**Kick-off memo: six-limbed walking robot for the laboratory**

Our robotics laboratory and its partner groups study walking and handling with the same machine. They need a six-limbed walking robot that sets off in any direction without turning first, and whose limbs can each serve as an arm. We expect to build two a year. It is a mid-priced research tool: cost matters, but less than easy repair and repeatable motion.

What it must do:
- Carry 0.5 kg on its body while walking.
- Stand on four limbs while two neighbouring limbs each hold 0.2 kg at the tip.
- Reach 400 mm from the middle of the body with any limb. With the tip held in place, the limb must be able to move its elbow aside to pass an obstacle.
- Walk at 50 mm/s on a level floor and step over cables 25 mm high.
- Walk on a test table 800 mm wide.
- Leave a clear opening of at least 150 mm through the middle of the body, for the groups' own instruments.
- Weigh less than 4 kg, so that one person can lift it off the table.

What it must work with:
- A bench supply of 16 V and up to 30 A, with an XT60 outlet and a latching stop button. The button must cut the power to every joint.
- A computer beside the bench with an RS-485 port. It does all the planning. The robot needs to report its joint angles.

Conditions: a dry room at 15 to 30 °C, in sessions of up to half an hour. Students will drive joints into their limits, and a wrong command must not tear a cable.

Any joint drive must be exchangeable in the laboratory with hand tools, without breaking a structural bond.

The choice of processes and suppliers is open.

**Design reasoning**

**What the feet and arms ask for**

I expect 3.5 kg, of which 24 joint drives at 70 g make 1.7 kg. With the payload, 4.0 kg × 9.81 = 39 N stands on three feet, or 13 N each. The centre of mass moves between them, so I design for 15 N on one foot.

An arm held straight out is the other case. Its 0.2 kg load at 279 mm asks 0.55 N m of the hip, and the limb's own weight adds about 0.2 N m.

**Four axes in each limb**

Three axes place a tip but leave the elbow no freedom. The brief wants the elbow to move aside, so each limb gets four: roll, swing and lift at the hip, and a knee. Six alike limbs stand 60° apart, so no direction is the front.

The hip centres lie 187 mm out from the middle. A 213 mm limb would just reach 400 mm, but only when straight, with no elbow left to move. I take 127 mm to the knee and 152 mm to the sole. At 400 mm out and 150 mm below the hip, the knee is then still bent about 42°, and roll can carry the elbow some 40 mm aside. Fully stretched, the limb reaches 187 + 279 = 466 mm.

**One drive for every joint**

Separate motors, gearboxes and encoders would give better bearings, but at two robots a year they mean 48 small assemblies to design and build. Ordinary pulse-driven servos would need a signal wire each and report nothing. I choose a bus servo of the DX-117 class: 46 mm long, 3.7 N m peak, 465°/s at 16 V, with angle feedback over RS-485. It has no published continuous rating, so the controller limits standing torque to 1.5 N m, 40% of stall.

| Axis | Range | Torque asked for |
|---|---|---|
| Roll | ±90° | 15 N × 40 mm sideways = 0.6 N m walking, up to 0.75 N m with an arm held aside; 15 N × 140 mm = 2.1 N m on four feet with one far out |
| Swing | ±80° | 15 N × sin 17.5° × 0.1 m = 0.45 N m with the body leaning, up to 0.75 N m with an arm rolled to 90° |
| Lift | 20° up to 90° down | about 0.9 N m walking, 0.75 N m as an arm |
| Knee | −85° to 110° | up to about 0.9 N m walking |

The walking figures for lift and knee are estimates, still to be tested.

**The roll servo goes into the body**

The roll servo could sit in the thigh. The thigh would then have to enclose a third case and a bearing pair at its waist, where a 32 mm tube is otherwise enough. In the body, the servo turns the whole hip about an outward line, 16 mm beside the radius. Roll, swing and lift then meet in one point, which keeps the computer's sums short.

The price is a heavily loaded joint. If the lift servo stalls with 15 N on the foot, the tilting moment at the roll bearings is 3.7 + 15 × 0.051 = 4.5 N m. I won't put that on the servo's own output. A hub runs in two flanged F6704 bearings with centres 9.5 mm apart, which see 4.5 / 0.0095 = 470 N. Their static rating is about 730 N. The servo gives torque only, through a splined horn in 7075 aluminium.

The horn carries a lug that meets the aluminium roll block at ±95°, 5° past the working range. At stall it presses with 3.7 / 0.015 = about 245 N. This stop works without software, so a wrong command can't wind up the cable.

**A ring of two plates**

The opening and the six roll units settle the body: a ring 290 mm over its flats, 44 mm deep, with a 176 mm hole. Two routed 3 mm phenolic laminate plates clamp on the six milled blocks. Carbon sheet would be stiffer, but laminate insulates beside the boards and is cheaper. The ABS walls stand loose in rebates and carry nothing.

**Hip brackets, thigh and shank**

A milled 7075 mount holds the swing servo by its tail, 40 mm above the hip centre. A stirrup reaches round the servo to a bearing on its back, so the limb's moment doesn't hang on the output shaft alone. Its web and disc cheek are 3 mm thick. One fork, with 2 mm walls, serves at hip and knee. Forks and stirrups are milled from 6061 channel.

The thigh is one shell with a servo in each end. A carbon lay-up would need a mould for twelve pieces a year. Printed PA12 needs none, and at the 32 mm waist a 1.5 mm wall sees only 3700 N mm / 1020 mm³ = 3.6 MPa at stall. The cut-outs at its ends and the nylon round the lug screws see more, and are still to be calculated. Brass sleeves under the lug screws keep the clamp force off the nylon. The shank is a hollow PA12 cone glued on an aluminium cup, with a bought rubber cap as its foot.

**Wires through a turning hip**

All servos at stall draw 24 × 1.2 = 28.8 A. With 0.5 A for the payload outlet that is 29.3 A, within the supply's 30 A. Two boards each feed three limbs, at 14.4 A. Each limb has two branches of two servos, 2.4 A on plugs rated 3 A.

Six wires cross each roll joint. A slip ring would add friction and a wearing contact. Instead a free loop about 80 mm long enters the hub between its bearings, through a nylon bush and round a nylon guide. I estimate a bend radius of about 8 mm at the stops. The tether is held by a P-clip on the lower plate to keep a pull off the splices.

**Building it and opening it again**

1. Build each roll unit: bush and bearings into the block, then hub, horn and servo. The servo centres itself in the horn before its screws are tightened.
2. Screw the units and boards to the lower plate, and lay the leads and tether while the ring is open.
3. Drop in the outer panels. Thread the leads through hubs and hip mounts, then fit the inner wall and upper plate. Bond the six rubber feet under the lower plate.
4. Screw the swing servos to the mounts, hang the legs under them, plug in, and store each joint's zero.

To change a roll servo, take off the upper plate and the inner wall, then the limb with its mount and the wire guide, then the two outer panels that meet at the hip, and undo the block's four screws under the ring and the two long ones that hold the servo. The wire clip is stuck to the servo, so a new servo needs a new clip. Lift and knee servos come out once their fork is off. For a swing servo the leg comes off first, because some of its screws lie inside the hip fork.

**Check against the brief**

- Any direction: the limb pattern repeats every 60°. The gaits are to be tested.
- 0.5 kg while walking: about 0.9 N m against 1.5 N m. To be tested.
- 0.2 kg on two raised limbs: the arms need 0.75 N m against 1.5 N m. With the body payload as well and one standing foot far out, that foot's hip needs an estimated 2.1 N m. **Missed** for long holding in that stance; the foot must step in first, and the hold is then to be tested. Stepping in also narrows the support beside the loaded arms, so I must first work out a foothold that doesn't let the robot tip.
- Reach 400 mm with a free elbow: met, at 150 mm below the hip and straight out at hip height. There the knee must bend up arccos((213² − 127² − 152²) / (2 × 127 × 152)) = 81°, so its limit is 85°; with 60° the tip could stand only from about 430 mm outward. At 85° the shank's rim comes 20.6 × sin 85° − 21 × cos 85° = 18.7 mm from the knee axis toward the thigh, whose shell begins at 22 mm. The elbow then hangs 127 × sin 45° = 90 mm below the roll axis, and roll carries it aside while the tip stays on that axis. Fully stretched, the limb reaches 466 mm.
- 50 mm/s and 25 mm steps: a 50 mm stride in 0.8 s gives 62 mm/s, with 30 mm lift. To be tested.
- 800 mm table: about 630 mm over the knees. Met.
- 150 mm opening: met, 176 mm.
- Under 4 kg: 3.5 kg estimated, to be weighed.
- Supply and stop button: met. There is no other source and no brake, so the robot sinks when stopped. The bare lower plate would come down on a hand that lies there. Six rubber feet, 40 mm high, keep it off a flat hand, which is thinner than that, but not off a fist. That danger stays open: the feet must grow taller, or a guard be added, before release. In the leaning stance they leave 128 mm above the floor, where the plate alone would leave 160 mm.
- Joint angles to the computer: met, over the bus. How repeatable the motion is isn't shown; the play at the tip has to be measured.
- Half-hour sessions at up to 30 °C: servo heating is to be tested.
- Cable safe at the limits: **Missed** on swing and lift. Roll has a hard stop, but the other axes rely on limits set in the controller, and the loop's life at the ends of roll is unknown and to be tested. Swing and lift, which the leads also cross, must get metal stops too. Their place, where they can't nip the free loop, and their strength against 3.7 N m have to be worked out. The knee has no stop either. No lead crosses it, but past its limits the shank strikes the nylon thigh, which needs the same sum.
- Exchange with hand tools: met for swing, lift and knee. No structural bond is broken for any drive. A roll servo takes the most dismantling, and how easily it draws out of its tight spline is to be tested.
- Cost: not costed; the made and bought pieces must be priced before release.

One more weak spot is the lean. Tilting the body back 17.5° raises the two arms' hips by about 50 mm. In that lean the sixth limb would need 282 mm at the end of its stride and has 279 mm, so its foot is carried 5 mm high. When its tripod pushes, the robot then stands on two feet and tips. The body must be levelled before any walk, loaded or not; the model's gait still leans.

I haven't yet put the stops for swing and lift into the model below. They hold up its release.

design.py (build123d, millimetres) builds the pieces and their assembly, and ends with product, the parts list, where each made piece names the folder of its shop programs. Its other words: bodies: what moves as one, the first standing still; joins: how the copies of a body hold; joints: a tree, each at 0 in the pose drawn; flexible: thin and springy; cables: drawn only; order: each copy with the way it comes from, and how far; show: about six seconds of the product at work; carries: the load of its use; yearly: how many are made in a year; spec: the ratings, loads, sizes and flows of such a product; drives: what moves each axis; tools: tool points with their payload; balances: it walks, flies, swims or balances. Part 1 of 2:

FILE: design.py
"""A walking robot with six alike limbs round a hollow ring.
Each limb has a ball-like hip (roll, swing and lift meet in one point) and a knee, all worked by one kind of bus servo."""

import math
from collections import defaultdict

from build123d import *


# Skeleton
LIMBS = 6
HIP_R = 187  # ring centre to hip centre, along the roll axis
ROLL_Y = -16  # the roll axis lies beside the middle of its flat
RING_H = 44
ROLL_Z = RING_H / 2
THIGH_L = 127  # lift axis to knee axis
SHANK_L = 152  # knee axis to sole

# Stance: the ring leans back on four feet. Roll, swing, lift (down from level) and knee of each limb
BELLY_Z, LEAN = 205, 17.5
STANCE = [(-6, 8, 59, 53), (-8, -3, 6.5, 90), (5, 10.5, 4, 91), (4, 41, 55, 34), (-3, -30, 18, 57), (2, -1.5, 4.5, 74)]
STANDING = (0, 1, 2, 3)
TRAVEL = {"roll": (-90, 90), "swing": (-80, 80), "lift": (-20, 90), "knee": (-85, 110)}  # set in the controller, which also keeps the limbs apart
STRIDE, STEP_H, STEP_SWING = 50, 30, 18
GAIT_SOLES = [(265, -10, 0), (130, 225, 0), (-100, 240, 0), (-255, 15, 0), (-125, -170, 0), (95, -190, 5)]  # each foot at mid-stride

# Screws. Those in metal threads are set with thread locker
M2, M3, M4 = 2, 3, 4
PITCH = {M2: 0.4, M3: 0.5, M4: 0.7}
CLEAR = {M2: 2.2, M3: 3.2}
M2_CBORE, M2_CSK = 4.2, 4.5
CAP_HEAD = {M2: (3.8, 2, 1.5), M3: (5.5, 3, 2.5)}  # ISO 4762: head, height, key
FLAT_HEAD = (4.48, 1.24, 1.3)  # ISO 10642 M2
BUTTON_HEAD = {M3: (5.7, 1.65, 2), M4: (7.6, 2.2, 2.5)}  # ISO 7380
WASHER = (4.3, 9, 0.8)  # ISO 7089 M4
LEAD_IN, BOND_GAP = 0.3, 0.1
PRESS = 0.01  # N7 seats, each with a shoulder or flange; the outer rings also take retaining compound

# Bus servo, DX-117 class. Its output is +z, its nose +x
SERVO_NOSE, SERVO_TAIL, SERVO_W, SERVO_CORNER = 11, 35, 24, 4
SERVO_FACE = 13.5  # middle plane to each lug face
SERVO_CROWN, SERVO_CROWN_W, SERVO_BACK_W = 15.5, 18, 15.6  # raised middles
SERVO_LUG_W, SERVO_LUG_L, SERVO_LUG_DEPTH = 31, 7, 7
SERVO_LUGS = [(-31.5, -12), (-31.5, 12)]
SERVO_CASE_SCREWS = [(7, -8), (7, 8)]
SERVO_SEAMS_Z, SERVO_SEAM = (6, -6.5), 0.3  # the middle body lies between gear cover and back cover
SERVO_SLOTS, SERVO_SLOT_DEPTH = [(-20, 0, 15, 1.2), (-6.5, -1, 4.5, 3)], 0.8  # in both sides: x, z, length, height
SERVO_GROOVES, SERVO_GROOVE = [(-33, SERVO_LUG_W), (-30, SERVO_LUG_W), (-2, SERVO_W), (2, SERVO_W)], (1, 0.5)  # up both sides: x, width of the case there; width, depth
SERVO_NOSE_FIELD_Z, SERVO_NOSE_FIELD = -3, (0.5, 12, 14)  # sunk: depth, width, height
SERVO_NOSE_RIB, SERVO_NOSE_RIB_PITCH = 0.6, 4  # two ribs up that field
SERVO_PANEL_X, SERVO_PANEL = -19, (10, 14, 0.3)  # sunk field for the label
SERVO_COLLAR_D, SERVO_WELL_D, SERVO_WELL_Z = 16, 10, 12.5
SERVO_BOSS_D, SERVO_BOSS_Z, SERVO_BOSS_DEPTH = 4.8, 16, 7
SHAFT_D, SHAFT_Z, SHAFT_TOP, SHAFT_TAP = 8, 3, 16.5, 6
SHAFT_GEAR_D, SHAFT_GEAR_T = 16, 3  # last wheel of the 193:1 train
SPLINE_D, SPLINE_ROOT, SPLINE_TEETH = 5.9, 5.2, 12
PLUG_X, PLUG_Y = -20.7, 10
PLUG_L, PLUG_W, PLUG_H, PLUG_SEAT = 12.4, 3.9, 8, -6.5  # Molex SPOX 5264, four poles
PLUG_PITCH, PLUG_PIN, PLUG_PIN_L, PLUG_KEY = 2.5, 0.9, 4, (2, 0.6)
PLUG_GROOVE_Z, PLUG_GROOVE = 5, (10, 0.3, 0.8)  # along its outer face: length, depth, height
DISC_D, DISC_T, DISC_HUB_D, DISC_HUB_Z, DISC_PCD = 22, 2, 8.95, 13, 16

# Fork: the same piece, cut from channel, serves at hip and knee
FORK_T = 2
FORK_IN = 17  # axis to the web, and middle plane to each cheek
FORK_OUT = FORK_IN + FORK_T
FORK_W, FORK_PIVOT_W, FORK_PIVOT_R = 22, 17, 7.5
FORK_HUB_D, FORK_PILOT_D, FORK_CORNER = 9, 5.6, 2
FORK_DISC_WINDOW, FORK_PIVOT_WINDOW = (11.7, 3.4, 13), (11, 4, 9)  # place, along, across
FORK_WEB_WINDOWS, FORK_WINDOW_R = [(11.5, 3, 6), (-11, 3, 9)], 1.2
DISC_FACE = FORK_OUT + DISC_T
SWING_Z = FORK_OUT + DISC_FACE  # hip centre to the middle of the swing servo
PIVOT_BEARING = (3, 10, 4)  # F623
PIVOT_FLANGE, PIVOT_RACE = (11.5, 1), 5.2
SLIDE_ON = 0.25  # a fork is held this far off its place, so that its bearing passes over the servo's boss

# Stirrup: a fork's outline with a thicker disc cheek and web, which carry the limb's moment round to the swing servo's back
STIRRUP_T = 3
STIRRUP_SLOT = 6.2
STIRRUP_IN = FORK_OUT - STIRRUP_T
STIRRUP_TRUSS = [[(-5.5, -6.5), (3, -6.5), (-7, 9.5)], [(7, 12), (-4.5, 12), (6, -5)]]  # two windows either side of a strut

# Ring
FLAT_R, CORNER_R, OPENING_R = 145, 115, 88
PLATE_T, LEDGE, REBATE_PLAY = 3, 1, 0.1  # the walls hide all of a plate's edge but the ledge
SEAT_DEPTH, SEAT_PLAY, SEAT_RELIEF_D = 1, 0.1, 6  # recesses that locate what stands on a plate
SEAT_Z = PLATE_T - SEAT_DEPTH
OUTER_T, INNER_T, WALL_PLAY = 1, 1.5, 0.3
WALL_H = RING_H - 2 * LEDGE - WALL_PLAY  # the plates clamp on the blocks, never on the walls
PLATE_SCREWS = [(139, -20), (139, 14.5), (130.5, -7.5), (130.5, 14.5)]
WALL_HUB_D, WALL_SEAM = 25, 1
BELLY_FOOT_D, BELLY_FOOT_H, BELLY_FOOT_R = 20, 40, 118  # rubber, under the lower plate between the hips: higher than a flat hand, on which the robot could sink

# No wall is bonded to a plate. The inner one is a hoop in its rebates; each outer panel has two cleats, whose tenons stand in recesses of both plates
CLEAT_ANGLES, CLEAT_T, CLEAT_SPINE, CLEAT_FOOT = (5, 49), 3, 3, 2  # along the panel's arc
CLEAT_INSET, CLEAT_TENON, CLEAT_DEPTH, CLEAT_PLAY = 4.8, 4.8, 1.5, 0.3

# Wires
WIRE_D, POWER_D, TRUNK_D = 1.2, 1.9, 2.3  # PTFE wire AWG 22, 16 and 14; all that crosses a joint is high-flex, of 65 strands
BEND, WIRE_PITCH = 3, 1.3  # a fixed bend's radius in diameters; wires side by side

# Roll bearings: a flanged pair takes the whole limb's weight and moment, and the servo gives only torque
ROLL_BEARING, ROLL_FLANGE, ROLL_RACE, ROLL_GAP = (20, 27, 4), (28.5, 0.8), 23, 5.5  # F6704
END_PLAY = 0.1  # the hub between its flange and the horn

# Roll horn, its front face on the hub at z = 0. It is a light press on the servo's spline, and its lug meets the block 5 degrees past each end of the travel
HORN_SHOULDER, HORN_L, HORN_GAP, HORN_SCREW_ANGLE = 0.3, 5.1, 0.5, 35
HORN_PRESS, HORN_DRILL = 0.01, 5.1  # its spline is tight on the diameter, so that the hip has no backlash on the servo, and is broached in full from this hole
STOP_ANGLE, STOP_R, STOP_W, STOP_TIP, STOP_ROOT = 95, 17.5, 7, 1, 2.2

# Roll block, in the roll servo's directions, its rear face at z = 0
HUB_Z = SERVO_CROWN - SERVO_FACE + HORN_GAP + DISC_T + HORN_SHOULDER
REAR_BEARING_Z = HUB_Z + END_PLAY
STEP_Z = REAR_BEARING_Z + ROLL_FLANGE[1]
WINDOW_Z = REAR_BEARING_Z + ROLL_BEARING[2] + ROLL_GAP / 2
FRONT_BEARING_Z = WINDOW_Z + ROLL_GAP / 2 + ROLL_BEARING[2]
BLOCK_T = FRONT_BEARING_Z - ROLL_FLANGE[1]
BLOCK_FRONT, BLOCK_NOSE, BLOCK_TAIL, BLOCK_CHAMFER = 142.2, 16, 37, 0.4
BLOCK_R, BLOCK_H = BLOCK_FRONT - BLOCK_T, RING_H - 2 * SEAT_Z
BLOCK_RELIEF_D, BLOCK_KEY_PLAY, BLOCK_KEY_DEPTH, BLOCK_TAP, BLOCK_SCREW_SEAT = 29, 0.2, 2.4, 4.8, 14.5
BLOCK_POCKET_X, BLOCK_POCKET = -21.5, (12, 34, 5.5)
BLOCK_WINDOW, BLOCK_WINDOW_X = (32, ROLL_GAP, 2.6), 1.5  # the service loop swings in it

# Roll hub, its rear face on the horn at z = 0. A finished bus plug passes its window and its passage, beside the other lead's wires
HUB_R, HUB_JOURNAL_L, HUB_WINDOW_Z = BLOCK_R + HUB_Z, FRONT_BEARING_Z - HUB_Z, WINDOW_Z - HUB_Z
HUB_FLANGE_D, HUB_FLANGE_T, HUB_KEY_DEPTH, HUB_KEY_PLAY = 22, 4, 1, 0.05
HUB_L = HUB_JOURNAL_L + HUB_FLANGE_T
HUB_PLAY, HUB_PILOT_D, HUB_PILOT_L, HUB_TAP = 0.02, 5.15, 1.5, 5  # it slides into its bearings with retaining compound
HUB_BRIDGE_X, HUB_BRIDGE_R, HUB_PASSAGE, EDGE_ROUND = -4.5, 9.8, (10.5, 13, 1.5), 1

# Service loop: a guide in the hub and a clip on the roll servo hold a limb's six wires, three by two. The 80 mm between lie free in the ring
GUIDE_PLAY, GUIDE_WAY_X, GUIDE_WAY_W, GUIDE_BEND, GUIDE_LIP = 0.2, -2.3, 2.8, 3, 8
GUIDE_MOUTH = GUIDE_WAY_X + 1.5 * WIRE_PITCH + GUIDE_BEND
HOLD_X, HOLD_Y, HOLD_BASE, HOLD_ROOM, HOLD_WALL = 119, -11, (10, 10, 1), (4, 6, 2.4), 0.8  # the clip's place, base, and room under its hook
HOLD_Z, LOOP_REACH = ROLL_Z + SERVO_W / 2 + HOLD_BASE[2] + HOLD_ROOM[2] / 2, 34  # the loop's far end, from the roll axis
BUSH_SEAT, BUSH_DEPTH, BUSH_L, BUSH_LIP, BUSH_ROUND = 0.9, 1.5, 2.5, 0.25, 0.6  # a bush in the block's window: how far its seat lies outside the window, and its lip inside

# Hip mount, about the hip centre
MOUNT_BACK = HUB_R + HUB_L - HUB_KEY_DEPTH - HIP_R
MOUNT_FRONT, MOUNT_SEAT = -SERVO_TAIL + SERVO_LUG_L, -SERVO_TAIL
MOUNT_FLOOR, MOUNT_TAB_T, MOUNT_PLAY, MOUNT_NOTCH_W = 2, 2, 0.1, 18.4
STEM_W, STEM_WALL, STEM_FOOT, STEM_R = 12, 1.5, -12, 2.2
STEM_TIP_W, STEM_TIP_L = 3, 4
MOUNT_SCREW_Z, MOUNT_SLOT = 8.3, (STEM_W - 2 * STEM_WALL, *HUB_PASSAGE[1:])
MOUNT_GAP = SERVO_FACE + MOUNT_PLAY

# Thigh: distance from the waist, half width, half height, fullness
THIGH_ROWS = [(0, 15.8, 15.8, 2), (6, 16.4, 16.4, 2), (12, 18.3, 18.4, 2), (18, 21.4, 21.8, 2), (24, 23.8, 24.7, 2.05),
              (30, 23.8, 25.6, 2.2), (36, 22, 25.6, 2.45), (42, 19.8, 25, 2.7), (48, 18, 24, 2.9)]
THIGH_WALL, THIGH_HIP_END, THIGH_KNEE_END = 1.5, 20, 22
THIGH_WINDOW_X, THIGH_WINDOW_H, THIGH_WINDOW_R = 27.5, 26, 2
THIGH_NOTCH_X, THIGH_NOTCH_R, THIGH_STIRRUP_W, THIGH_SHANK_W = 31.5, 5, 25, 31
THIGH_PAD_END, THIGH_PAD_IN, THIGH_PAD_Z, THIGH_PLAY, THIGH_FLARE = 37.5, 9.3, 18, 0.2, 0.7
THIGH_BOSS_D, THIGH_BOSS_Y = 7.6, 16
SLEEVE_D, SLEEVE_BORE, SLEEVE_L, SLEEVE_FLANGE = 3.6, 2.05, 3.5, (4.6, 0.5)  # the lug screws clamp these, never the nylon

# Shank: distance from the knee axis, radius over the facets' edges
SHANK_FACETS = 16
SHANK_TOP_R = 16.3
SHANK_ROWS = [(21, 20.6), (34, 18.9), (47, 16.2), (60, 13.6), (73, 11), (86, 8.4), (99, 6.3), (112, 5.5), (125, 4.9), (138, 4.5), (143, 4.3)]
SHANK_ROOM = [(34, 13), (47, 13), (60, 11.4), (86, 6.2), (99, 4.1), (108, 2)]
SHANK_SEAM_X, SHANK_SEAM_R, SHANK_SEAM_W = 120, 4.8, 0.5  # a fine groove round the tip
CUP_D, CUP_L, CUP_BORE, CUP_FLOOR, CUP_GLUE, CUP_PILOT_D, CUP_PILOT_L = 28, 15, 24, 5, 0.2, 5.5, 1.5
FOOT_D, FOOT_BORE, FOOT_SOLE, FOOT_EDGE, FOOT_SPIGOT_D = 8.5, 5, 3, 3, 5.4  # a rubber end cap, stretched over the tip
FOOT_L, FOOT_TREAD = SHANK_L - SHANK_ROWS[-1][0], (2.4, 0.5)  # a ring groove in the sole: its radius, and that of its section

# Two distribution boards, on pillars on the lower plate, each for three limbs
BOARD_ANGLES, BOARD_R, BOARD_L, BOARD_W, BOARD_T, BOARD_CORNER = (28, 148), 122, 60, 42, 1.6, 3
BOARD_HOLES = [(x, y) for x in (-26, 26) for y in (-17, 17)]
BOARD_SOCKETS = [(x, y) for x in (-14.5, 0, 14.5) for y in (-15, 15)]
BOARD_INLET, BOARD_DATA = (-25, 0), (24, 0)
STANDOFF_L, STANDOFF_AF, STANDOFF_SEAT_D = 6, 5.5, 6.5
SERVO_VOLTS, SERVO_AMPS, BRANCH_SERVOS = 16, 1.2, 2  # at stall
SOCKET_WALL, SOCKET_FLOOR, SOCKET_H = 0.5, 1, 6  # Molex SPOX 5267
XT_L, XT_W, XT_H, XT_WALL, XT_DEPTH, XT_GRIP, XT_PITCH, XT_PIN = 10.2, 5.2, 9, 0.7, 6.5, 6, 5, 2  # AMASS XT30
XT_TAIL_D, XT_TAIL_L, XT_HOLE = 1.5, 3, 1.8

# Tether
TETHER_ANGLE, TETHER_D, KEYHOLE_W = 92, 6.2, 8  # its way out, and its size over the shrink sleeve
GROMMET_HOLE, GROMMET_BORE, GROMMET_D, GROMMET_FLANGE = 10, 7, 14, 2
CLIP_BORE, CLIP_W, CLIP_T, CLIP_BEND, CLIP_GAP, CLIP_HOLE, CLIP_SCREW_X, CLIP_END = 6, 10, 1.2, 1, 0.2, 4.4, 11, 16
ANCHOR_D, ANCHOR_T, ANCHOR_INSET = 25, 6, 16
TETHER_Z = SEAT_Z + ANCHOR_T + CLIP_T + CLIP_BORE / 2
INLINE_W, INLINE_T, INLINE_L, INLINE_AT = 12, 6, 18, (-36, 164, 107)
SPADE_SLEEVE, SPADE_BLADE, SPADE_AT = (4.6, 10), (4.8, 0.8, 10), [(-34, 160, 136), (12, 169, 162)]
SPADE_HOOD = (7, 3.2, 11)
SUPPLY_PLUG, SUPPLY_KEY, SUPPLY_DEPTH, SUPPLY_PITCH, SUPPLY_PIN, SUPPLY_CUP = (15.6, 8.2, 16), 2.6, 8, 7.2, 3.5, 3  # AMASS XT60
SUPPLY_AT, HOST_AT = (-38, 206), (-45, 250)
SHRINK_D, DATA_SHRINK_D, SPLICE_Z, SPLICE_L = 5.5, 3, 26, 14  # glue-lined shrink sleeves; each splice stands upright in one of its own

# The free loop at each hip: places on its way from the swing servo to the lift servo, and how far its four wires fan out there
LOOPS = [[((-24, 23, 46), 1), ((-27, 25, 15), 2), ((-25, 27, -17), 4), ((-9, 29, -35), 5)],
         [((-22, 23, 46), 1), ((-16, 34, 14), 3), ((-6, 40, -12), 4), ((8, 33, -22), 1)],
         [((-22, 23, 46), 1), ((-16, 44, 22), 2), ((-6, 56, -2), 3), ((10, 40, -18), 1)],
         [((-20, 24, 48), 1), ((-20, 26, 22), 1), ((-23, 28, -12), 1), ((-18, 32, -28), 1)],
         [((-27, 10, 78), 2), ((-35, 17, 88), 3), ((-29, 23, 72), 2), ((-17, 24, 40), 1), ((-7, 27, 10), 1), ((6, 30, -8), 1)],
         [((-20, 23, 46), 1), ((-10, 36, 22), 2), ((-3, 60, 12), 5), ((3, 56, -8), 4), ((12, 36, -12), 3)]]

UP = (Align.CENTER, Align.CENTER, Align.MIN)
DOWN = (Align.CENTER, Align.CENTER, Align.MAX)
DIAGONAL = DISC_PCD / 2 * math.cos(math.radians(45))
DISC_SCREWS = [(sx * DIAGONAL, sy * DIAGONAL) for sx, sy in ((1, 1), (-1, 1), (-1, -1), (1, -1))]
PINS = [(k - 1.5) * PLUG_PITCH for k in range(4)]
XT_POLES = (-XT_PITCH / 2, XT_PITCH / 2)  # ground, plus
WINDOW_MOUTH = Pos(BLOCK_NOSE, 0, WINDOW_Z) * Plane.YZ.location
BLOCK_TAPS = [(ROLL_Y - y, x - BLOCK_R) for x, y in PLATE_SCREWS]


def polar(r, angle):
    return r * math.cos(math.radians(angle)), r * math.sin(math.radians(angle))


def round_ring(points):
    """The points of one hip station, at all six."""
    return [(Rot(0, 0, 360 / LIMBS * i) * Pos(x, y)).position for i in range(LIMBS) for x, y in points]


def rim(inset):
    """The ring's outline: a flat at each hip and a wide arc between."""
    with BuildSketch() as outline:
        RegularPolygon(FLAT_R - inset, LIMBS, major_radius=False, rotation=30)
        fillet(outline.vertices(), CORNER_R - inset)
    return outline.sketch


def spline_corners(play):
    return [polar((SPLINE_ROOT if k % 2 else SPLINE_D) / 2 + play, 180 / SPLINE_TEETH * k) for k in range(2 * SPLINE_TEETH)]


def spline_section(play=0.0):
    with BuildSketch() as teeth:
        Polygon(*spline_corners(play), align=None)
    return teeth.sketch


def thigh_section(x, half_w, half_h, fullness):
    power = lambda v: math.copysign(abs(v) ** (2 / fullness), v)
    points = [(x, half_w * power(c), half_h * power(s)) for c, s in (polar(1, 15 * k + 97.5) for k in range(24))]
    return Face(Wire([Edge.make_spline([Vector(p) for p in points], periodic=True, parameters=list(range(25)))]))


def thigh_sections(wall):
    rows = [(-r[0], *r[1:]) for r in THIGH_ROWS[:0:-1]] + THIGH_ROWS
    return [thigh_section(THIGH_L / 2 + x, w - wall, h - wall, n) for x, w, h, n in rows]


HORN_SCREWS = [polar(DISC_PCD / 2, turn + side * HORN_SCREW_ANGLE) for turn in (0, 180) for side in (-1, 1)]
BOARD_SEATS = [Rot(0, 0, angle + 90) * Pos(0, -BOARD_R, SEAT_Z + STANDOFF_L) for angle in BOARD_ANGLES]
ARC_CENTRE = Vector(0, (FLAT_R - CORNER_R) / math.cos(math.radians(30)))
ON_PANEL = Plane((CORNER_R - OUTER_T, -CLEAT_T / 2, LEDGE + WALL_H / 2), x_dir=(-1, 0, 0), z_dir=(0, 1, 0)).location
CLEAT_SEATS = [Pos(*polar(ARC_CENTRE.length, 180 / LIMBS)) * Rot(0, 0, angle) * ON_PANEL for angle in CLEAT_ANGLES]
CLEAT_RECESSES = [tuple((seat * Pos(CLEAT_INSET, 0, CLEAT_T / 2)).position)[:2] for seat in CLEAT_SEATS]
TETHER_WAY = Pos(ARC_CENTRE) * Rot(0, 0, TETHER_ANGLE - 90) * Pos(0, CORNER_R, 0)  # on the wall's outside, +y the way out
GROMMET_SEAT = TETHER_WAY * Pos(0, 0, TETHER_Z) * Rot(-90, 0, 0)
ANCHOR_SEAT = TETHER_WAY * Pos(CLIP_SCREW_X, -ANCHOR_INSET, SEAT_Z)
TETHER_BAY = Rot(0, 0, 360 / LIMBS)
RECESSES = [((seat * Pos(x, y)).position, STANDOFF_SEAT_D) for seat in BOARD_SEATS for x, y in BOARD_HOLES] + [(ANCHOR_SEAT.position, ANCHOR_D + 2 * BOND_GAP)]
SEAT_CORNERS = [(BLOCK_R - SEAT_PLAY, ROLL_Y - BLOCK_NOSE - SEAT_PLAY), (BLOCK_R - SEAT_PLAY, ROLL_Y + BLOCK_TAIL + SEAT_PLAY)]


def bores(part, diameter):
    return part.edges().filter_by(GeomType.CIRCLE).filter_by(lambda e: abs(2 * e.radius - diameter) < 0.001)


# ---------------------------------------------------------------- made pieces


def ring_plate():
    with BuildPart() as plate:
        with BuildSketch():
            add(rim(0))
            Circle(OPENING_R, mode=Mode.SUBTRACT)
        extrude(amount=LEDGE)
        with BuildSketch():  # the land between the rebates of the two walls
            add(rim(OUTER_T + REBATE_PLAY))
            Circle(OPENING_R + INNER_T + REBATE_PLAY, mode=Mode.SUBTRACT)
        extrude(amount=PLATE_T)
        with BuildSketch(Plane.XY.offset(SEAT_Z)):  # a seat for each roll block, open to the rim
            with PolarLocations(0, LIMBS):
                with Locations(SEAT_CORNERS[0]):
                    Rectangle(FLAT_R - BLOCK_R, math.dist(*SEAT_CORNERS), align=(Align.MIN, Align.MIN))
                with Locations(*SEAT_CORNERS):
                    Circle(SEAT_RELIEF_D / 2)
        extrude(amount=SEAT_DEPTH, mode=Mode.SUBTRACT)
        with Locations(*[(p.X, p.Y, PLATE_T) for p in round_ring(CLEAT_RECESSES)]):  # for the panels' cleats
            Hole(SEAT_RELIEF_D / 2, CLEAT_DEPTH)
        with Locations(*round_ring(PLATE_SCREWS)):
            Hole(CLEAR[M3] / 2)
    return plate.part


def make_lower_plate():
    with BuildPart() as plate:
        add(ring_plate())
        for place, d in RECESSES:  # the pillars and the tether's anchor are bonded into these
            with Locations((place.X, place.Y, PLATE_T)):
                Hole(d / 2, SEAT_DEPTH)
    return plate.part


def make_upper_plate():
    with BuildPart() as plate:
        add(ring_plate())
        mirror(about=Plane.XY, mode=Mode.REPLACE)
    return plate.part


def make_outer_wall():
    """One of six panels, from one roll axis to the next."""
    hips = [Rot(0, 0, 360 / LIMBS * i) for i in (0, 1)]
    with BuildPart() as wall:
        with BuildSketch(Plane.XY.offset(LEDGE)):
            add(rim(0))
            add(rim(OUTER_T), mode=Mode.SUBTRACT)
            for hip, side, align in zip(hips, (1, -1), (Align.MIN, Align.MAX)):
                with Locations(hip * Pos(0, ROLL_Y + side * WALL_SEAM / 2)):
                    Rectangle(2 * FLAT_R, 2 * FLAT_R, align=(Align.MIN, align), mode=Mode.INTERSECT)
        extrude(amount=WALL_H)
        for hip in hips:
            with BuildSketch(Plane(hip * Plane.YZ.offset(FLAT_R).location)):
                with Locations((ROLL_Y, ROLL_Z)):
                    Circle(WALL_HUB_D / 2)
            extrude(amount=3 * OUTER_T, both=True, mode=Mode.SUBTRACT)
    return wall.part


def make_tether_wall():
    with BuildPart() as wall:
        add(make_outer_wall())
        with BuildSketch(Plane(TETHER_BAY.inverse() * GROMMET_SEAT)):  # a keyhole, so that the finished tether is laid in
            Circle(GROMMET_HOLE / 2)
            Rectangle(KEYHOLE_W, TETHER_Z, align=(Align.CENTER, Align.MIN))
        extrude(amount=3 * OUTER_T, both=True, mode=Mode.SUBTRACT)
    return wall.part


def cleat_outline():
    """x inward from the panel, y up from its middle. The waist leaves room for the service loop."""
    shoulder = WALL_H / 2 - (PLATE_T - LEDGE) - CLEAT_PLAY
    near, far, tip = CLEAT_INSET - CLEAT_TENON / 2, CLEAT_INSET + CLEAT_TENON / 2, shoulder + CLEAT_DEPTH
    half = [(CLEAT_SPINE, shoulder - 2 * CLEAT_FOOT), (CLEAT_SPINE + CLEAT_FOOT, shoulder - CLEAT_FOOT), (far, shoulder - CLEAT_FOOT),
            (far, tip - LEAD_IN), (far - LEAD_IN, tip), (near + LEAD_IN, tip), (near, tip - LEAD_IN), (near, shoulder), (0, shoulder)]
    return half + [(x, -y) for x, y in half[::-1]]


def make_wall_cleat():  # solvent-bonded to its panel, with the lower plate as the jig
    with BuildPart() as cleat:
        with BuildSketch():
            Polygon(*cleat_outline(), align=None)
        extrude(amount=CLEAT_T)
    return cleat.part


def make_inner_wall():
    with BuildPart() as wall:
        with BuildSketch(Plane.XY.offset(LEDGE)):
            Circle(OPENING_R + INNER_T)
            Circle(OPENING_R, mode=Mode.SUBTRACT)
        extrude(amount=WALL_H)
    return wall.part


def make_tether_anchor():
    with BuildPart() as anchor:
        Cylinder(ANCHOR_D / 2, ANCHOR_T, align=UP)
        chamfer(anchor.edges().group_by(Axis.Z)[0], LEAD_IN)
        Hole(M4 / 2)
    return anchor.part


def stop_sector():
    """The corners of what the horn's lug sweeps. The two slanted sides are the stop faces."""
    side = [tuple((Rot(0, 0, STOP_ANGLE) * Pos(along, STOP_W / 2)).position)[:2] for along in (0, BLOCK_H / 2 + STOP_W)]
    side.append((BLOCK_NOSE + STOP_W, side[-1][1]))
    return side[::-1] + [(x, -y) for x, y in side]


def window_section(grown):
    length, width, corner = BLOCK_WINDOW
    with BuildSketch() as section:
        RectangleRounded(length + 2 * grown, width + 2 * grown, corner + grown)
    return section.sketch


def make_roll_block():
    seat, relief = (ROLL_BEARING[1] - PRESS) / 2, BLOCK_RELIEF_D / 2
    with BuildPart() as block:
        with BuildSketch() as outline:
            with Locations(((BLOCK_NOSE - BLOCK_TAIL) / 2, 0)):
                Rectangle(BLOCK_NOSE + BLOCK_TAIL, BLOCK_H)
            chamfer(outline.vertices(), BLOCK_CHAMFER)
        extrude(amount=BLOCK_T)
        chamfer(block.edges().filter_by(Axis.X).group_by(Axis.Z)[0], BLOCK_CHAMFER)
        with BuildSketch(Plane.XZ):  # one N7 bore for both F6704s, whose flanges lie on the step and on the front
            Polygon((0, 0), (relief + LEAD_IN, 0), (relief, LEAD_IN), (relief, STEP_Z), (seat + LEAD_IN, STEP_Z), (seat, STEP_Z + LEAD_IN),
                    (seat, BLOCK_T - LEAD_IN), (seat + LEAD_IN, BLOCK_T), (0, BLOCK_T), align=None)
        revolve(axis=Axis.Z, mode=Mode.SUBTRACT)
        with BuildSketch():  # the roll joint's hard stops
            Polygon(*stop_sector(), align=None)
        extrude(amount=STEP_Z, mode=Mode.SUBTRACT)
        with BuildSketch():
            with Locations((BLOCK_POCKET_X, 0)):
                RectangleRounded(*BLOCK_POCKET)
        extrude(amount=BLOCK_T, mode=Mode.SUBTRACT)
        with BuildSketch(Plane.YZ):  # the servo's crown keys into this slot
            half = (SERVO_CROWN_W + BLOCK_KEY_PLAY) / 2
            side = [(half + LEAD_IN, 0), (half, LEAD_IN), (half, BLOCK_KEY_DEPTH)]
            Polygon(*side, *[(-y, z) for y, z in side[::-1]], align=None)
        extrude(amount=-BLOCK_TAIL, mode=Mode.SUBTRACT)
        extrude(WINDOW_MOUTH * window_section(0), amount=BLOCK_WINDOW_X - BLOCK_NOSE, mode=Mode.SUBTRACT)  # the leads come in between the bearings
        extrude(WINDOW_MOUTH * window_section(BUSH_SEAT), amount=-BUSH_DEPTH, mode=Mode.SUBTRACT)
        chamfer(block.faces().sort_by(Axis.X)[-1].inner_wires()[0].edges(), LEAD_IN)
        with Locations(*[(x, y, BLOCK_T) for x, y in SERVO_LUGS]):
            CounterBoreHole(CLEAR[M2] / 2, M2_CBORE / 2, BLOCK_T - BLOCK_SCREW_SEAT)
        for side in (1, -1):
            with Locations(*[Plane((x, side * BLOCK_H / 2, z), z_dir=(0, side, 0)) for x, z in BLOCK_TAPS]):
                Cylinder(M3 / 2, BLOCK_TAP, align=DOWN, mode=Mode.SUBTRACT)
    return block.part


def make_window_bush():  # narrower than the window, so that the service loop slides on nylon and never on the block
    with BuildPart() as bush:
        extrude(window_section(BUSH_SEAT - BOND_GAP), amount=BUSH_L)
        extrude(window_section(-BUSH_LIP), amount=BUSH_L, mode=Mode.SUBTRACT)
        fillet([edge for end in bush.faces().filter_by(Axis.Z) for edge in end.inner_wires()[0].edges()], BUSH_ROUND)
    return bush.part


def make_roll_horn():  # its bore is the DX-117's output spline
    rear = -HORN_SHOULDER - DISC_T
    with BuildPart() as horn:
        with BuildSketch(Plane.XY.offset(rear)) as outline:
            Rectangle(2 * STOP_R, STOP_W, align=(Align.MIN, Align.CENTER))
            Circle(STOP_R, mode=Mode.INTERSECT)
            Circle(DISC_D / 2)
            for end, radius in ((0, STOP_ROOT), (-1, STOP_TIP)):
                fillet(outline.vertices().filter_by(lambda v: abs(abs(v.Y) - STOP_W / 2) < 0.001).group_by(Axis.X)[end], radius)
        extrude(amount=DISC_T)
        Cylinder(DISC_D / 2, HORN_SHOULDER, align=DOWN)  # touches the bearing's inner ring only
        Cylinder(DISC_HUB_D / 2, HORN_L, align=DOWN)
        with Locations(Pos(0, 0, -HORN_L) * Rot(180, 0, 0)):
            CounterSinkHole(HORN_DRILL / 2, (SPLINE_D + LEAD_IN) / 2, counter_sink_angle=90)
        with BuildSketch():
            add(spline_section(-HORN_PRESS / 2))
        extrude(amount=-HORN_L, mode=Mode.SUBTRACT)
        with Locations(*[Plane((x, y, rear), z_dir=(0, 0, -1)) for x, y in HORN_SCREWS]):
            CounterSinkHole(CLEAR[M2] / 2, M2_CSK / 2, counter_sink_angle=90)
    return horn.part


def make_roll_hub():
    pilot, journal, flange = HUB_PILOT_D / 2, (ROLL_BEARING[0] - HUB_PLAY) / 2, HUB_FLANGE_D / 2
    floor, window = HUB_L - HUB_KEY_DEPTH, HUB_WINDOW_Z - ROLL_GAP / 2
    with BuildSketch() as bridge:
        Circle(HUB_BRIDGE_R)
        split(bisect_by=Plane.YZ.offset(HUB_BRIDGE_X), keep=Keep.BOTTOM)
        fillet(bridge.vertices(), EDGE_ROUND)
    with BuildPart() as hub:
        with BuildSketch(Plane.XZ):  # the pilot centres the horn on the crests of its spline, and through it the servo
            Polygon((0, -HUB_PILOT_L), (pilot - LEAD_IN, -HUB_PILOT_L), (pilot, LEAD_IN - HUB_PILOT_L), (pilot, 0), (journal - LEAD_IN, 0), (journal, LEAD_IN),
                    (journal, HUB_JOURNAL_L), (flange, HUB_JOURNAL_L), (flange, HUB_L), (0, HUB_L), align=None)
        revolve(axis=Axis.Z)
        with BuildSketch(Plane.XZ):  # the mount's stem keys into this slot
            half = (STEM_W + HUB_KEY_PLAY) / 2
            side = [(half, floor), (half, HUB_L - LEAD_IN), (half + LEAD_IN, HUB_L)]
            Polygon(*side, *[(-x, z) for x, z in side[::-1]], align=None)
        extrude(amount=flange, both=True, mode=Mode.SUBTRACT)
        with BuildSketch(Plane.XY.offset(window)):  # only a bridge stands between the bearings; it stays behind the leads, which turn with it
            Circle(flange)
            add(bridge.sketch, mode=Mode.SUBTRACT)
        extrude(amount=ROLL_GAP, mode=Mode.SUBTRACT)
        with BuildSketch(Plane.XY.offset(window)):
            with Locations((HUB_BRIDGE_X, 0)):
                RectangleRounded(*HUB_PASSAGE, align=(Align.MIN, Align.CENTER))
        extrude(amount=HUB_L, mode=Mode.SUBTRACT)
        with Locations(*HORN_SCREWS):
            Cylinder(M2 / 2, HUB_TAP, align=UP, mode=Mode.SUBTRACT)
        with Locations(*[(0, side * MOUNT_SCREW_Z, floor) for side in (1, -1)]):
            Hole(M2 / 2, floor - window - ROLL_GAP)
    return hub.part


def make_lead_guide():  # in the hub's frame. It is open at the back, so that it goes over finished leads, and the hip mount traps it
    foot, shoulder = HUB_WINDOW_Z - ROLL_GAP / 2 + GUIDE_PLAY, HUB_L - HUB_KEY_DEPTH - GUIDE_PLAY / 2
    top, face, roof = HUB_L - HUB_KEY_DEPTH + MOUNT_FLOOR, GUIDE_MOUTH - GUIDE_BEND, HUB_WINDOW_Z + 1.5 * WIRE_PITCH
    with BuildPart() as guide:
        for (length, width, corner), end in ((HUB_PASSAGE, shoulder), (MOUNT_SLOT, top)):  # the body, and the collar that lines the mount's slot
            with BuildSketch(Plane.XY.offset(foot)):
                with Locations((HUB_BRIDGE_X + GUIDE_PLAY, 0)):
                    RectangleRounded(length - 2 * GUIDE_PLAY, width - 2 * GUIDE_PLAY, corner, align=(Align.MIN, Align.CENTER))
            extrude(amount=end - foot)
        chamfer(guide.edges().group_by(Axis.Z)[0], LEAD_IN)
        with BuildSketch(Plane.XZ) as wires:  # their way, round one fixed bend
            Polygon((HUB_BRIDGE_X, 0), (HUB_PASSAGE[0], 0), (HUB_PASSAGE[0], roof), (face, roof), (face, top), (HUB_BRIDGE_X, top), align=None)
            fillet(wires.vertices().sort_by_distance((face, roof))[0], GUIDE_BEND)
        extrude(amount=GUIDE_WAY_W / 2, both=True, mode=Mode.SUBTRACT)
        with BuildSketch():  # the lips, on which the loop bends
            with Locations((GUIDE_MOUTH, 0)):
                Rectangle(GUIDE_LIP, GUIDE_WAY_W + 2 * GUIDE_LIP, align=(Align.MIN, Align.CENTER))
                with GridLocations(0, GUIDE_WAY_W + 2 * GUIDE_LIP, 1, 2):
                    Circle(GUIDE_LIP, mode=Mode.SUBTRACT)
        extrude(amount=roof, mode=Mode.SUBTRACT)
        fillet(guide.edges().filter_by(Axis.X).group_by(Axis.Z)[-1].filter_by_position(Axis.Y, -GUIDE_WAY_W, GUIDE_WAY_W), EDGE_ROUND)
    return guide.part


def mount_outline():
    """Head and stem, seen along the roll axis: (y, z) corners with their radii."""
    low, high = SWING_Z - MOUNT_GAP - MOUNT_TAB_T, SWING_Z + MOUNT_GAP + MOUNT_TAB_T
    half = [(STEM_TIP_W / 2, STEM_FOOT - STEM_TIP_L, 0), (STEM_TIP_W / 2, STEM_FOOT, STEM_R), (STEM_W / 2, STEM_FOOT, 0),
            (STEM_W / 2, low, STEM_R), (SERVO_LUG_W / 2, low, 0), (SERVO_LUG_W / 2, high, 0)]
    return half + [(-y, z, r) for y, z, r in half[::-1]]


def make_hip_mount():
    back, low = Plane.YZ.offset(MOUNT_BACK), SWING_Z - MOUNT_GAP - MOUNT_TAB_T
    with BuildPart() as mount:
        with BuildSketch(back) as outline:
            Polygon(*[(y, z) for y, z, _ in mount_outline()], align=None)
            fillet([v for v in outline.vertices() if any(r and math.dist((v.X, v.Y), (y, z)) < 0.01 for y, z, r in mount_outline())], STEM_R)
        extrude(amount=MOUNT_SEAT - MOUNT_BACK)
        with BuildSketch(Plane.YZ.offset(MOUNT_SEAT)):  # four tabs for the swing servo's lugs
            with Locations((0, SWING_Z)):
                with GridLocations((SERVO_LUG_W + MOUNT_NOTCH_W) / 2, 2 * MOUNT_GAP + MOUNT_TAB_T, 2, 2):
                    Rectangle((SERVO_LUG_W - MOUNT_NOTCH_W) / 2, MOUNT_TAB_T)
        extrude(amount=MOUNT_FRONT - MOUNT_SEAT)
        tips = mount.edges().filter_by(Axis.Y).group_by(Axis.X)[-1].group_by(Axis.Z)
        chamfer(tips[1] + tips[2], 2 * LEAD_IN)
        with BuildSketch(back.offset(MOUNT_FLOOR)):  # channel for the lead
            with Locations((0, STEM_FOOT + STEM_WALL)):
                RectangleRounded(STEM_W - 2 * STEM_WALL, 2 * SWING_Z, STEM_R, align=(Align.CENTER, Align.MIN))
            with Locations((0, STEM_FOOT)):
                Rectangle(STEM_W, 2 * STEM_TIP_L, align=(Align.CENTER, Align.MAX))
        extrude(amount=MOUNT_FRONT - MOUNT_BACK, mode=Mode.SUBTRACT)
        with BuildSketch(back.offset(MOUNT_FLOOR)):  # the head is a thin plate either side of the channel
            with Locations((0, SWING_Z)):
                with GridLocations(STEM_W + SERVO_LUG_W, 0, 2, 1):
                    RectangleRounded(SERVO_LUG_W, 2 * MOUNT_GAP, STEM_R)
        extrude(amount=MOUNT_FRONT - MOUNT_BACK, mode=Mode.SUBTRACT)
        with BuildSketch(back):  # the leads' way, as wide as the channel: a bus plug passes it beside the other lead's wires
            RectangleRounded(*MOUNT_SLOT)
        extrude(amount=MOUNT_FLOOR, mode=Mode.SUBTRACT)
        chamfer(mount.faces().sort_by(Axis.X)[0].inner_wires()[0].edges(), LEAD_IN)
        with Locations(back):
            with Locations((0, MOUNT_SCREW_Z), (0, -MOUNT_SCREW_Z)):
                Hole(CLEAR[M2] / 2)
        with Locations(*[(x, y, low) for x, y in SERVO_LUGS]):
            Hole(CLEAR[M2] / 2)
    return mount.part


def pivot_cheek_corner(inside):
    """Where the pivot cheek's slanted edge meets its round end."""
    reach = math.hypot(inside, FORK_PIVOT_W / 2)
    return polar(FORK_PIVOT_R, math.degrees(math.atan2(FORK_PIVOT_W / 2, inside) + math.acos(FORK_PIVOT_R / reach)))


def bracket(inside):
    """What fork and stirrup share. inside: from the axis to the web, and from the middle plane to the disc cheek."""
    (tx, ty), wide, narrow, seat = pivot_cheek_corner(inside), FORK_W / 2, FORK_PIVOT_W / 2, PIVOT_BEARING[1] - PRESS
    with BuildPart() as part:
        with BuildSketch(Plane.XY.offset(inside)):  # disc cheek
            Circle(wide)
            Rectangle(FORK_OUT, FORK_W, align=(Align.MIN, Align.CENTER))
            Circle(FORK_HUB_D / 2, mode=Mode.SUBTRACT)
            with Locations(*DISC_SCREWS):
                Circle(M2 / 2, mode=Mode.SUBTRACT)
        extrude(amount=FORK_OUT - inside)
        with BuildSketch(Plane.XY.offset(-FORK_OUT)):  # pivot cheek
            Circle(FORK_PIVOT_R)
            Polygon((tx, -ty), (inside, -narrow), (FORK_OUT, -narrow), (FORK_OUT, narrow), (inside, narrow), (tx, ty), align=None)
            Circle(seat / 2, mode=Mode.SUBTRACT)  # N7 for the F623
            with Locations((FORK_PIVOT_WINDOW[0], 0)):
                RectangleRounded(*FORK_PIVOT_WINDOW[1:], FORK_WINDOW_R, mode=Mode.SUBTRACT)
        extrude(amount=FORK_T)
        with BuildSketch(Plane.YZ.offset(inside)):  # web
            Polygon((-narrow, -FORK_IN), (narrow, -FORK_IN), (wide, inside), (-wide, inside), align=None)
        extrude(amount=FORK_OUT - inside)
        with BuildSketch(Plane.XZ):  # the rounded outer corners
            RectangleRounded(2 * FORK_OUT, 2 * FORK_OUT, FORK_CORNER)
        extrude(amount=FORK_W, both=True, mode=Mode.INTERSECT)
        chamfer([bores(part, FORK_HUB_D).sort_by(Axis.Z)[-1], bores(part, seat).sort_by(Axis.Z)[0]], LEAD_IN)
    return part.part


def make_fork():
    with BuildPart() as fork:
        add(bracket(FORK_IN))
        with BuildSketch(Plane.XY.offset(FORK_IN)):
            with Locations((FORK_DISC_WINDOW[0], 0)):
                RectangleRounded(*FORK_DISC_WINDOW[1:], FORK_WINDOW_R)
        extrude(amount=FORK_T, mode=Mode.SUBTRACT)
        with BuildSketch(Plane.YZ.offset(FORK_IN)):
            for z, along, across in FORK_WEB_WINDOWS:
                with Locations((0, z)):
                    RectangleRounded(across, along, FORK_WINDOW_R)
        extrude(amount=FORK_T, mode=Mode.SUBTRACT)
        with Locations(Plane.YZ.offset(FORK_OUT)):  # takes the cup's pilot, or the head of the swing servo's centre screw
            CounterSinkHole(FORK_PILOT_D / 2, FORK_PILOT_D / 2 + LEAD_IN, FORK_T, 90)
        with Locations(*[Plane((FORK_IN, y, z), z_dir=(-1, 0, 0)) for y, z in DISC_SCREWS]):
            CounterSinkHole(CLEAR[M2] / 2, M2_CSK / 2, FORK_T, 90)
    return fork.part


def make_stirrup():
    z, along, across = FORK_WEB_WINDOWS[-1]
    with BuildPart() as stirrup:
        add(bracket(STIRRUP_IN))
        with Locations((0, 0, STIRRUP_IN)):  # the servo's spline comes in by this slot
            Box(FORK_W, STIRRUP_SLOT, STIRRUP_T, align=(Align.MAX, Align.CENTER, Align.MIN), mode=Mode.SUBTRACT)
        with BuildSketch(Plane.YZ.offset(STIRRUP_IN)) as windows:
            for corners in STIRRUP_TRUSS:
                Polygon(*corners, align=None)
            fillet(windows.vertices(), FORK_WINDOW_R)
            with Locations((0, z)):
                RectangleRounded(across, along, FORK_WINDOW_R)
        extrude(amount=STIRRUP_T, mode=Mode.SUBTRACT)
    return stirrup.part


def lug_seats(servo_seat, height):
    """The four places over a servo's lugs, +z outward."""
    return [servo_seat * Rot(turn, 0, 0) * Pos(x, y, height) for turn in (0, 180) for x, y in SERVO_LUGS]


def make_thigh():  # one shell, printed in nylon and lacquered
    ends = (Location(), Pos(THIGH_L, 0, 0) * Rot(0, 180, 0))
    seat_w, seat_h = 2 * (SERVO_FACE + THIGH_PLAY), SERVO_LUG_W + 2 * THIGH_PLAY
    with BuildPart() as room:
        loft(thigh_sections(THIGH_WALL))
        with Locations(*ends):  # left standing: a pad at each corner of each servo's tail
            with Locations(*[((THIGH_WINDOW_X + THIGH_PAD_END) / 2, sy * (THIGH_PAD_IN + SERVO_W / 2), sz * (THIGH_PAD_IN + THIGH_PAD_Z) / 2) for sy in (1, -1) for sz in (1, -1)]):
                Box(THIGH_PAD_END - THIGH_WINDOW_X, SERVO_W, THIGH_PAD_Z - THIGH_PAD_IN, mode=Mode.SUBTRACT)
        with Locations(*[seat for end in ends for seat in lug_seats(end * LIFT_SERVO, THIGH_BOSS_Y)]):  # and a boss round each screw's head
            Cylinder(THIGH_BOSS_D / 2, SERVO_W, align=UP, mode=Mode.SUBTRACT)
    with BuildPart() as thigh:
        loft(thigh_sections(0))
        add(room.part, mode=Mode.SUBTRACT)
        for end, cut, notch in zip(ends, (THIGH_HIP_END, THIGH_KNEE_END), (THIGH_STIRRUP_W, THIGH_SHANK_W)):
            with Locations(end):
                Box(2 * cut, THIGH_L, THIGH_L, mode=Mode.SUBTRACT)
                Box(2 * (SERVO_TAIL + THIGH_PLAY), seat_w, seat_h, mode=Mode.SUBTRACT)  # the servo's seat
            with BuildSketch(Plane(end * Plane.YZ.offset(THIGH_WINDOW_X).location)):  # and its lead-in
                Rectangle(seat_w + 2 * THIGH_FLARE, seat_h + 2 * THIGH_FLARE)
            extrude(amount=2 * THIGH_FLARE, taper=45, mode=Mode.SUBTRACT)
            with BuildSketch(Plane(end * Plane.XZ.location)):  # windows for the servo's faces
                RectangleRounded(2 * THIGH_WINDOW_X, THIGH_WINDOW_H, THIGH_WINDOW_R)
            extrude(amount=SERVO_W, both=True, mode=Mode.SUBTRACT)
            with BuildSketch(Plane(end)):  # room for the stirrup above the hip, and for the shank under the knee
                RectangleRounded(2 * THIGH_NOTCH_X, notch, THIGH_NOTCH_R)
            extrude(amount=SERVO_LUG_W, mode=Mode.SUBTRACT)
            with Locations(*lug_seats(end * LIFT_SERVO, SERVO_FACE + SLEEVE_L - SLEEVE_FLANGE[1])):
                Cylinder(SLEEVE_FLANGE[0] / 2 + BOND_GAP, SERVO_LUG_L, align=UP, mode=Mode.SUBTRACT)
                Cylinder(SLEEVE_D / 2 + BOND_GAP, SLEEVE_L, align=DOWN, mode=Mode.SUBTRACT)
    return thigh.part


def make_lug_sleeve():  # bonded into the thigh with its servo as the jig
    bore, r, (flange, lip) = SLEEVE_BORE / 2, SLEEVE_D / 2, SLEEVE_FLANGE
    with BuildPart() as sleeve:
        with BuildSketch(Plane.XZ):
            Polygon((bore, 0), (r - LEAD_IN, 0), (r, LEAD_IN), (r, SLEEVE_L - lip), (flange / 2, SLEEVE_L - lip), (flange / 2, SLEEVE_L), (bore, SLEEVE_L), align=None)
        revolve(axis=Axis.Z)
    return sleeve.part


def make_shank():
    tip = SHANK_ROWS[-1][0]
    with BuildPart() as shank:
        for rows in ([(FORK_OUT, SHANK_TOP_R), SHANK_ROWS[0]], SHANK_ROWS):
            for x, r in rows:
                with BuildSketch(Plane.YZ.offset(x)):
                    RegularPolygon(r, SHANK_FACETS, rotation=180 / SHANK_FACETS)
            loft()
        with BuildSketch():  # the cup's seat and the hollow under it
            seat = CUP_D / 2 + CUP_GLUE
            Polygon((FORK_OUT, 0), (SHANK_ROOM[-1][0], 0), *SHANK_ROOM[::-1], (FORK_OUT + CUP_L, seat), (FORK_OUT + LEAD_IN, seat), (FORK_OUT, seat + LEAD_IN), align=None)
        revolve(axis=Axis.X, mode=Mode.SUBTRACT)
        with BuildSketch(Plane.YZ.offset(SHANK_SEAM_X)):
            Circle(SHANK_TOP_R)
            RegularPolygon(SHANK_SEAM_R, SHANK_FACETS, rotation=180 / SHANK_FACETS, mode=Mode.SUBTRACT)
        extrude(amount=SHANK_SEAM_W, mode=Mode.SUBTRACT)
        with Locations(Plane.YZ.offset(tip)):  # the foot's spigot
            Cylinder(FOOT_SPIGOT_D / 2, FOOT_L - FOOT_SOLE, align=UP)
        chamfer(shank.edges().group_by(Axis.X)[-1], 2 * LEAD_IN)
    return shank.part


def make_shank_cup():
    r, bore, pilot = CUP_D / 2, CUP_BORE / 2, CUP_PILOT_D / 2
    with BuildPart() as cup:
        with BuildSketch(Plane.XZ):
            Polygon((0, -CUP_PILOT_L), (pilot - LEAD_IN, -CUP_PILOT_L), (pilot, LEAD_IN - CUP_PILOT_L), (pilot, 0), (r, 0), (r, CUP_L - LEAD_IN),
                    (r - LEAD_IN, CUP_L), (bore, CUP_L), (bore, CUP_FLOOR), (0, CUP_FLOOR), align=None)
        revolve(axis=Axis.Z)
        with Locations(*DISC_SCREWS):
            Hole(M2 / 2)
    return cup.part

def make_board():
    with BuildPart() as board:
        with BuildSketch():
            RectangleRounded(BOARD_L, BOARD_W, BOARD_CORNER)
            with Locations(*BOARD_HOLES):
                Circle(CLEAR[M3] / 2, mode=Mode.SUBTRACT)
            with Locations(*[(BOARD_INLET[0], BOARD_INLET[1] + y) for y in XT_POLES]):
                Circle(XT_HOLE / 2, mode=Mode.SUBTRACT)
        extrude(amount=BOARD_T)
    return board.part


# ---------------------------------------------------------------- bought pieces


def make_servo_case():
    with BuildSketch() as plan:
        with Locations(((SERVO_NOSE - SERVO_TAIL) / 2, 0)):
            Rectangle(SERVO_NOSE + SERVO_TAIL, SERVO_W)
        fillet(plan.vertices().group_by(Axis.X)[-1], SERVO_CORNER)
        with Locations((SERVO_LUG_L / 2 - SERVO_TAIL, 0)):
            RectangleRounded(SERVO_LUG_L, SERVO_LUG_W, 1)
    with BuildPart() as case:
        extrude(plan.sketch, amount=SERVO_FACE, both=True)
        with BuildSketch(*[Plane.XY.offset(z) for z in SERVO_SEAMS_Z]):
            with Locations((SERVO_LUG_L - SERVO_TAIL, 0)):
                Rectangle(SERVO_NOSE + SERVO_TAIL, SERVO_LUG_W, align=(Align.MIN, Align.CENTER))
            with Locations((SERVO_NOSE - SERVO_SEAM, 0)):
                RectangleRounded(2 * SERVO_TAIL, SERVO_W - 2 * SERVO_SEAM, SERVO_CORNER - SERVO_SEAM, align=(Align.MAX, Align.CENTER), mode=Mode.SUBTRACT)
        extrude(amount=SERVO_SEAM, mode=Mode.SUBTRACT)
        for x, z, length, height in SERVO_SLOTS:
            with Locations((x, SERVO_W / 2, z), (x, -SERVO_W / 2, z)):
                Box(length, 2 * SERVO_SLOT_DEPTH, height, mode=Mode.SUBTRACT)
        with Locations(*[(x, side * width / 2) for x, width in SERVO_GROOVES for side in (1, -1)]):
            Box(SERVO_GROOVE[0], 2 * SERVO_GROOVE[1], 2 * SERVO_FACE, mode=Mode.SUBTRACT)
        with Locations((SERVO_NOSE, 0, SERVO_NOSE_FIELD_Z)):
            Box(*SERVO_NOSE_FIELD, align=(Align.MAX, Align.CENTER, Align.CENTER), mode=Mode.SUBTRACT)
            with GridLocations(0, SERVO_NOSE_RIB_PITCH, 1, 2):
                Box(SERVO_NOSE_FIELD[0], SERVO_NOSE_RIB, SERVO_NOSE_FIELD[2], align=(Align.MAX, Align.CENTER, Align.CENTER))
        with BuildSketch():  # crown over the gears
            Circle(SERVO_COLLAR_D / 2)
            Rectangle(SERVO_TAIL, SERVO_CROWN_W, align=(Align.MAX, Align.CENTER))
        extrude(amount=SERVO_CROWN)
        with BuildSketch():  # crown over the board
            with Locations((PLUG_X, 0)):
                RectangleRounded(PLUG_L + 2, SERVO_BACK_W, 1)
        extrude(amount=-SERVO_CROWN)
        with Locations((SERVO_PANEL_X, 0, SERVO_CROWN)):
            Box(*SERVO_PANEL, align=DOWN, mode=Mode.SUBTRACT)
        Cylinder(SERVO_BOSS_D / 2, SERVO_BOSS_Z, align=DOWN)
        with Locations((0, 0, -SERVO_BOSS_Z)):
            Cylinder(M3 / 2, SERVO_BOSS_DEPTH, align=UP, mode=Mode.SUBTRACT)
        with Locations((0, 0, SERVO_WELL_Z)):
            Cylinder(SERVO_WELL_D / 2, SERVO_FACE, align=UP, mode=Mode.SUBTRACT)
        with Locations((0, 0, SHAFT_Z - 0.05)):
            Cylinder(SHAFT_D / 2 + 0.025, SERVO_FACE, align=UP, mode=Mode.SUBTRACT)
            Cylinder(SHAFT_GEAR_D / 2 + 0.2, SHAFT_GEAR_T + 0.1, align=UP, mode=Mode.SUBTRACT)
        for turn in (0, 180):
            with Locations(Rot(turn, 0, 0)):
                with Locations(*[(x, y, SERVO_FACE) for x, y in SERVO_LUGS]):
                    Cylinder(M2 / 2, SERVO_LUG_DEPTH, align=DOWN, mode=Mode.SUBTRACT)
                with Locations(*[(x, y, SERVO_FACE) for x, y in SERVO_CASE_SCREWS]):  # sunk heads of the case screws
                    Cylinder(2, 1, align=DOWN, mode=Mode.SUBTRACT)
                    Cylinder(1.6, 1, align=DOWN)
        for side in (1, -1):  # the two bus sockets
            with Locations(plug_seat(side)):
                Box(PLUG_L + 0.2, PLUG_W + 0.2, PLUG_H, align=UP, mode=Mode.SUBTRACT)
                with Locations((0, -PLUG_W / 2)):
                    Box(PLUG_KEY[0] + 0.2, 2 * PLUG_KEY[1] + 0.2, PLUG_H + 2, align=UP, mode=Mode.SUBTRACT)
                with Locations(*[(x, 0) for x in PINS]):
                    Cylinder(PLUG_PIN / 2, PLUG_PIN_L, align=UP)
    return case.part


def plug_seat(side):
    """A bus socket's floor on the servo, +z the way out and +y outward."""
    return Plane((PLUG_X, side * PLUG_Y, PLUG_SEAT), x_dir=(-side, 0, 0), z_dir=(0, 0, -1)).location


def make_servo_output():
    with BuildPart() as output:
        with Locations((0, 0, SHAFT_Z)):
            Cylinder(SHAFT_GEAR_D / 2, SHAFT_GEAR_T, align=UP)
            Cylinder(SHAFT_D / 2, DISC_HUB_Z - SHAFT_Z, align=UP)
        with BuildSketch(Plane.XY.offset(DISC_HUB_Z)):
            add(spline_section())
        extrude(amount=SHAFT_TOP - DISC_HUB_Z)
        with Locations((0, 0, SHAFT_TOP)):
            Cylinder(M3 / 2, SHAFT_TAP, align=DOWN, mode=Mode.SUBTRACT)
    return output.part


def make_servo_disc():
    with BuildPart() as disc:
        with Locations((0, 0, DISC_FACE)):
            Cylinder(DISC_D / 2, DISC_T, align=DOWN)
            Cylinder(DISC_HUB_D / 2, DISC_FACE - DISC_HUB_Z, align=DOWN)
        chamfer([disc.edges().group_by(Axis.Z)[k][0] for k in (0, -1)], LEAD_IN)
        with BuildSketch(Plane.XY.offset(DISC_HUB_Z)):
            add(spline_section(0.01))
        extrude(amount=SHAFT_TOP - DISC_HUB_Z + 0.1, mode=Mode.SUBTRACT)
        with Locations((0, 0, DISC_FACE)):
            Hole(CLEAR[M3] / 2)
            with Locations(*DISC_SCREWS):
                CounterSinkHole(CLEAR[M2] / 2, M2_CSK / 2, DISC_T, 90)
            with PolarLocations(DISC_PCD / 2, 4):
                Hole(M2 / 2)
    return disc.part


def make_bus_plug():
    with BuildPart() as plug:
        Box(PLUG_L, PLUG_W, PLUG_H, align=UP)
        with Locations((0, -PLUG_W / 2)):
            Box(PLUG_KEY[0], 2 * PLUG_KEY[1], PLUG_H, align=UP)
        with Locations(*[(x, 0) for x in PINS]):
            Cylinder(PLUG_PIN / 2, PLUG_PIN_L + 0.5, align=UP, mode=Mode.SUBTRACT)
        with Locations(*[(x, 0, PLUG_H) for x in PINS]):
            Box(1.8, 2, 1.5, align=DOWN, mode=Mode.SUBTRACT)
        with Locations((0, PLUG_W / 2, PLUG_GROOVE_Z)):
            Box(*PLUG_GROOVE, align=(Align.CENTER, Align.MAX, Align.CENTER), mode=Mode.SUBTRACT)
    return plug.part


def make_board_socket():
    with BuildPart() as socket:
        Box(PLUG_L + 2 * SOCKET_WALL, PLUG_W + 2 * SOCKET_WALL, SOCKET_H, align=UP)
        with Locations((0, 0, SOCKET_FLOOR)):
            Box(PLUG_L + 0.1, PLUG_W + 0.1, SOCKET_H, align=UP, mode=Mode.SUBTRACT)
            with Locations((0, -PLUG_W / 2)):
                Box(PLUG_KEY[0] + 0.2, PLUG_W, SOCKET_H, align=UP, mode=Mode.SUBTRACT)
            with Locations(*[(x, 0) for x in PINS]):
                Cylinder(PLUG_PIN / 2, PLUG_PIN_L, align=UP)
    return socket.part


def xt_section(inset):
    """Square at one end and round at the other, so that it mates one way only."""
    with BuildSketch() as section:
        Rectangle(XT_L - 2 * inset, XT_W - 2 * inset)
        fillet(section.vertices().group_by(Axis.X)[0], XT_W / 2 - inset - 0.2)
    return section.sketch


def make_power_socket():
    with BuildPart() as socket:
        extrude(xt_section(0), amount=XT_H)
        extrude(Pos(0, 0, XT_H) * xt_section(XT_WALL), amount=-XT_DEPTH, mode=Mode.SUBTRACT)
        with Locations(*[(x, 0, XT_H - XT_DEPTH) for x in XT_POLES]):
            Cylinder(XT_PIN / 2, XT_DEPTH - 1, align=UP)
        with Locations(*[(x, 0) for x in XT_POLES]):
            Cylinder(XT_TAIL_D / 2, XT_TAIL_L, align=DOWN)
    return socket.part


def make_power_plug():
    with BuildPart() as plug:
        extrude(xt_section(0), amount=XT_GRIP)
        extrude(xt_section(XT_WALL + 0.05), amount=0.2 - XT_DEPTH)
        with Locations(*[(x, 0) for x in XT_POLES]):
            Cylinder(XT_PIN / 2, XT_DEPTH, align=DOWN, mode=Mode.SUBTRACT)
        with Locations(*[(x, 0, XT_GRIP) for x in XT_POLES]):  # solder cups
            Hole(XT_PIN / 2, XT_GRIP / 2)
    return plug.part


def supply_section(inset):
    """Two corners are cut off at the ground end, so that it mates one way only."""
    with BuildSketch() as section:
        Rectangle(SUPPLY_PLUG[0] - 2 * inset, SUPPLY_PLUG[1] - 2 * inset)
        chamfer(section.vertices().group_by(Axis.X)[0], SUPPLY_KEY - inset / 2)
    return section.sketch


def make_supply_plug():
    length = SUPPLY_PLUG[2]
    with BuildPart() as plug:
        extrude(supply_section(0), amount=length)
        extrude(Pos(0, 0, length) * supply_section(XT_WALL), amount=-SUPPLY_DEPTH, mode=Mode.SUBTRACT)
        with GridLocations(SUPPLY_PITCH, 0, 2, 1):
            Cylinder(SUPPLY_CUP / 2, SUPPLY_CUP, align=UP, mode=Mode.SUBTRACT)  # solder cups
            with Locations((0, 0, length - SUPPLY_DEPTH)):
                Cylinder(SUPPLY_PIN / 2, SUPPLY_DEPTH - 1, align=UP)
    return plug.part
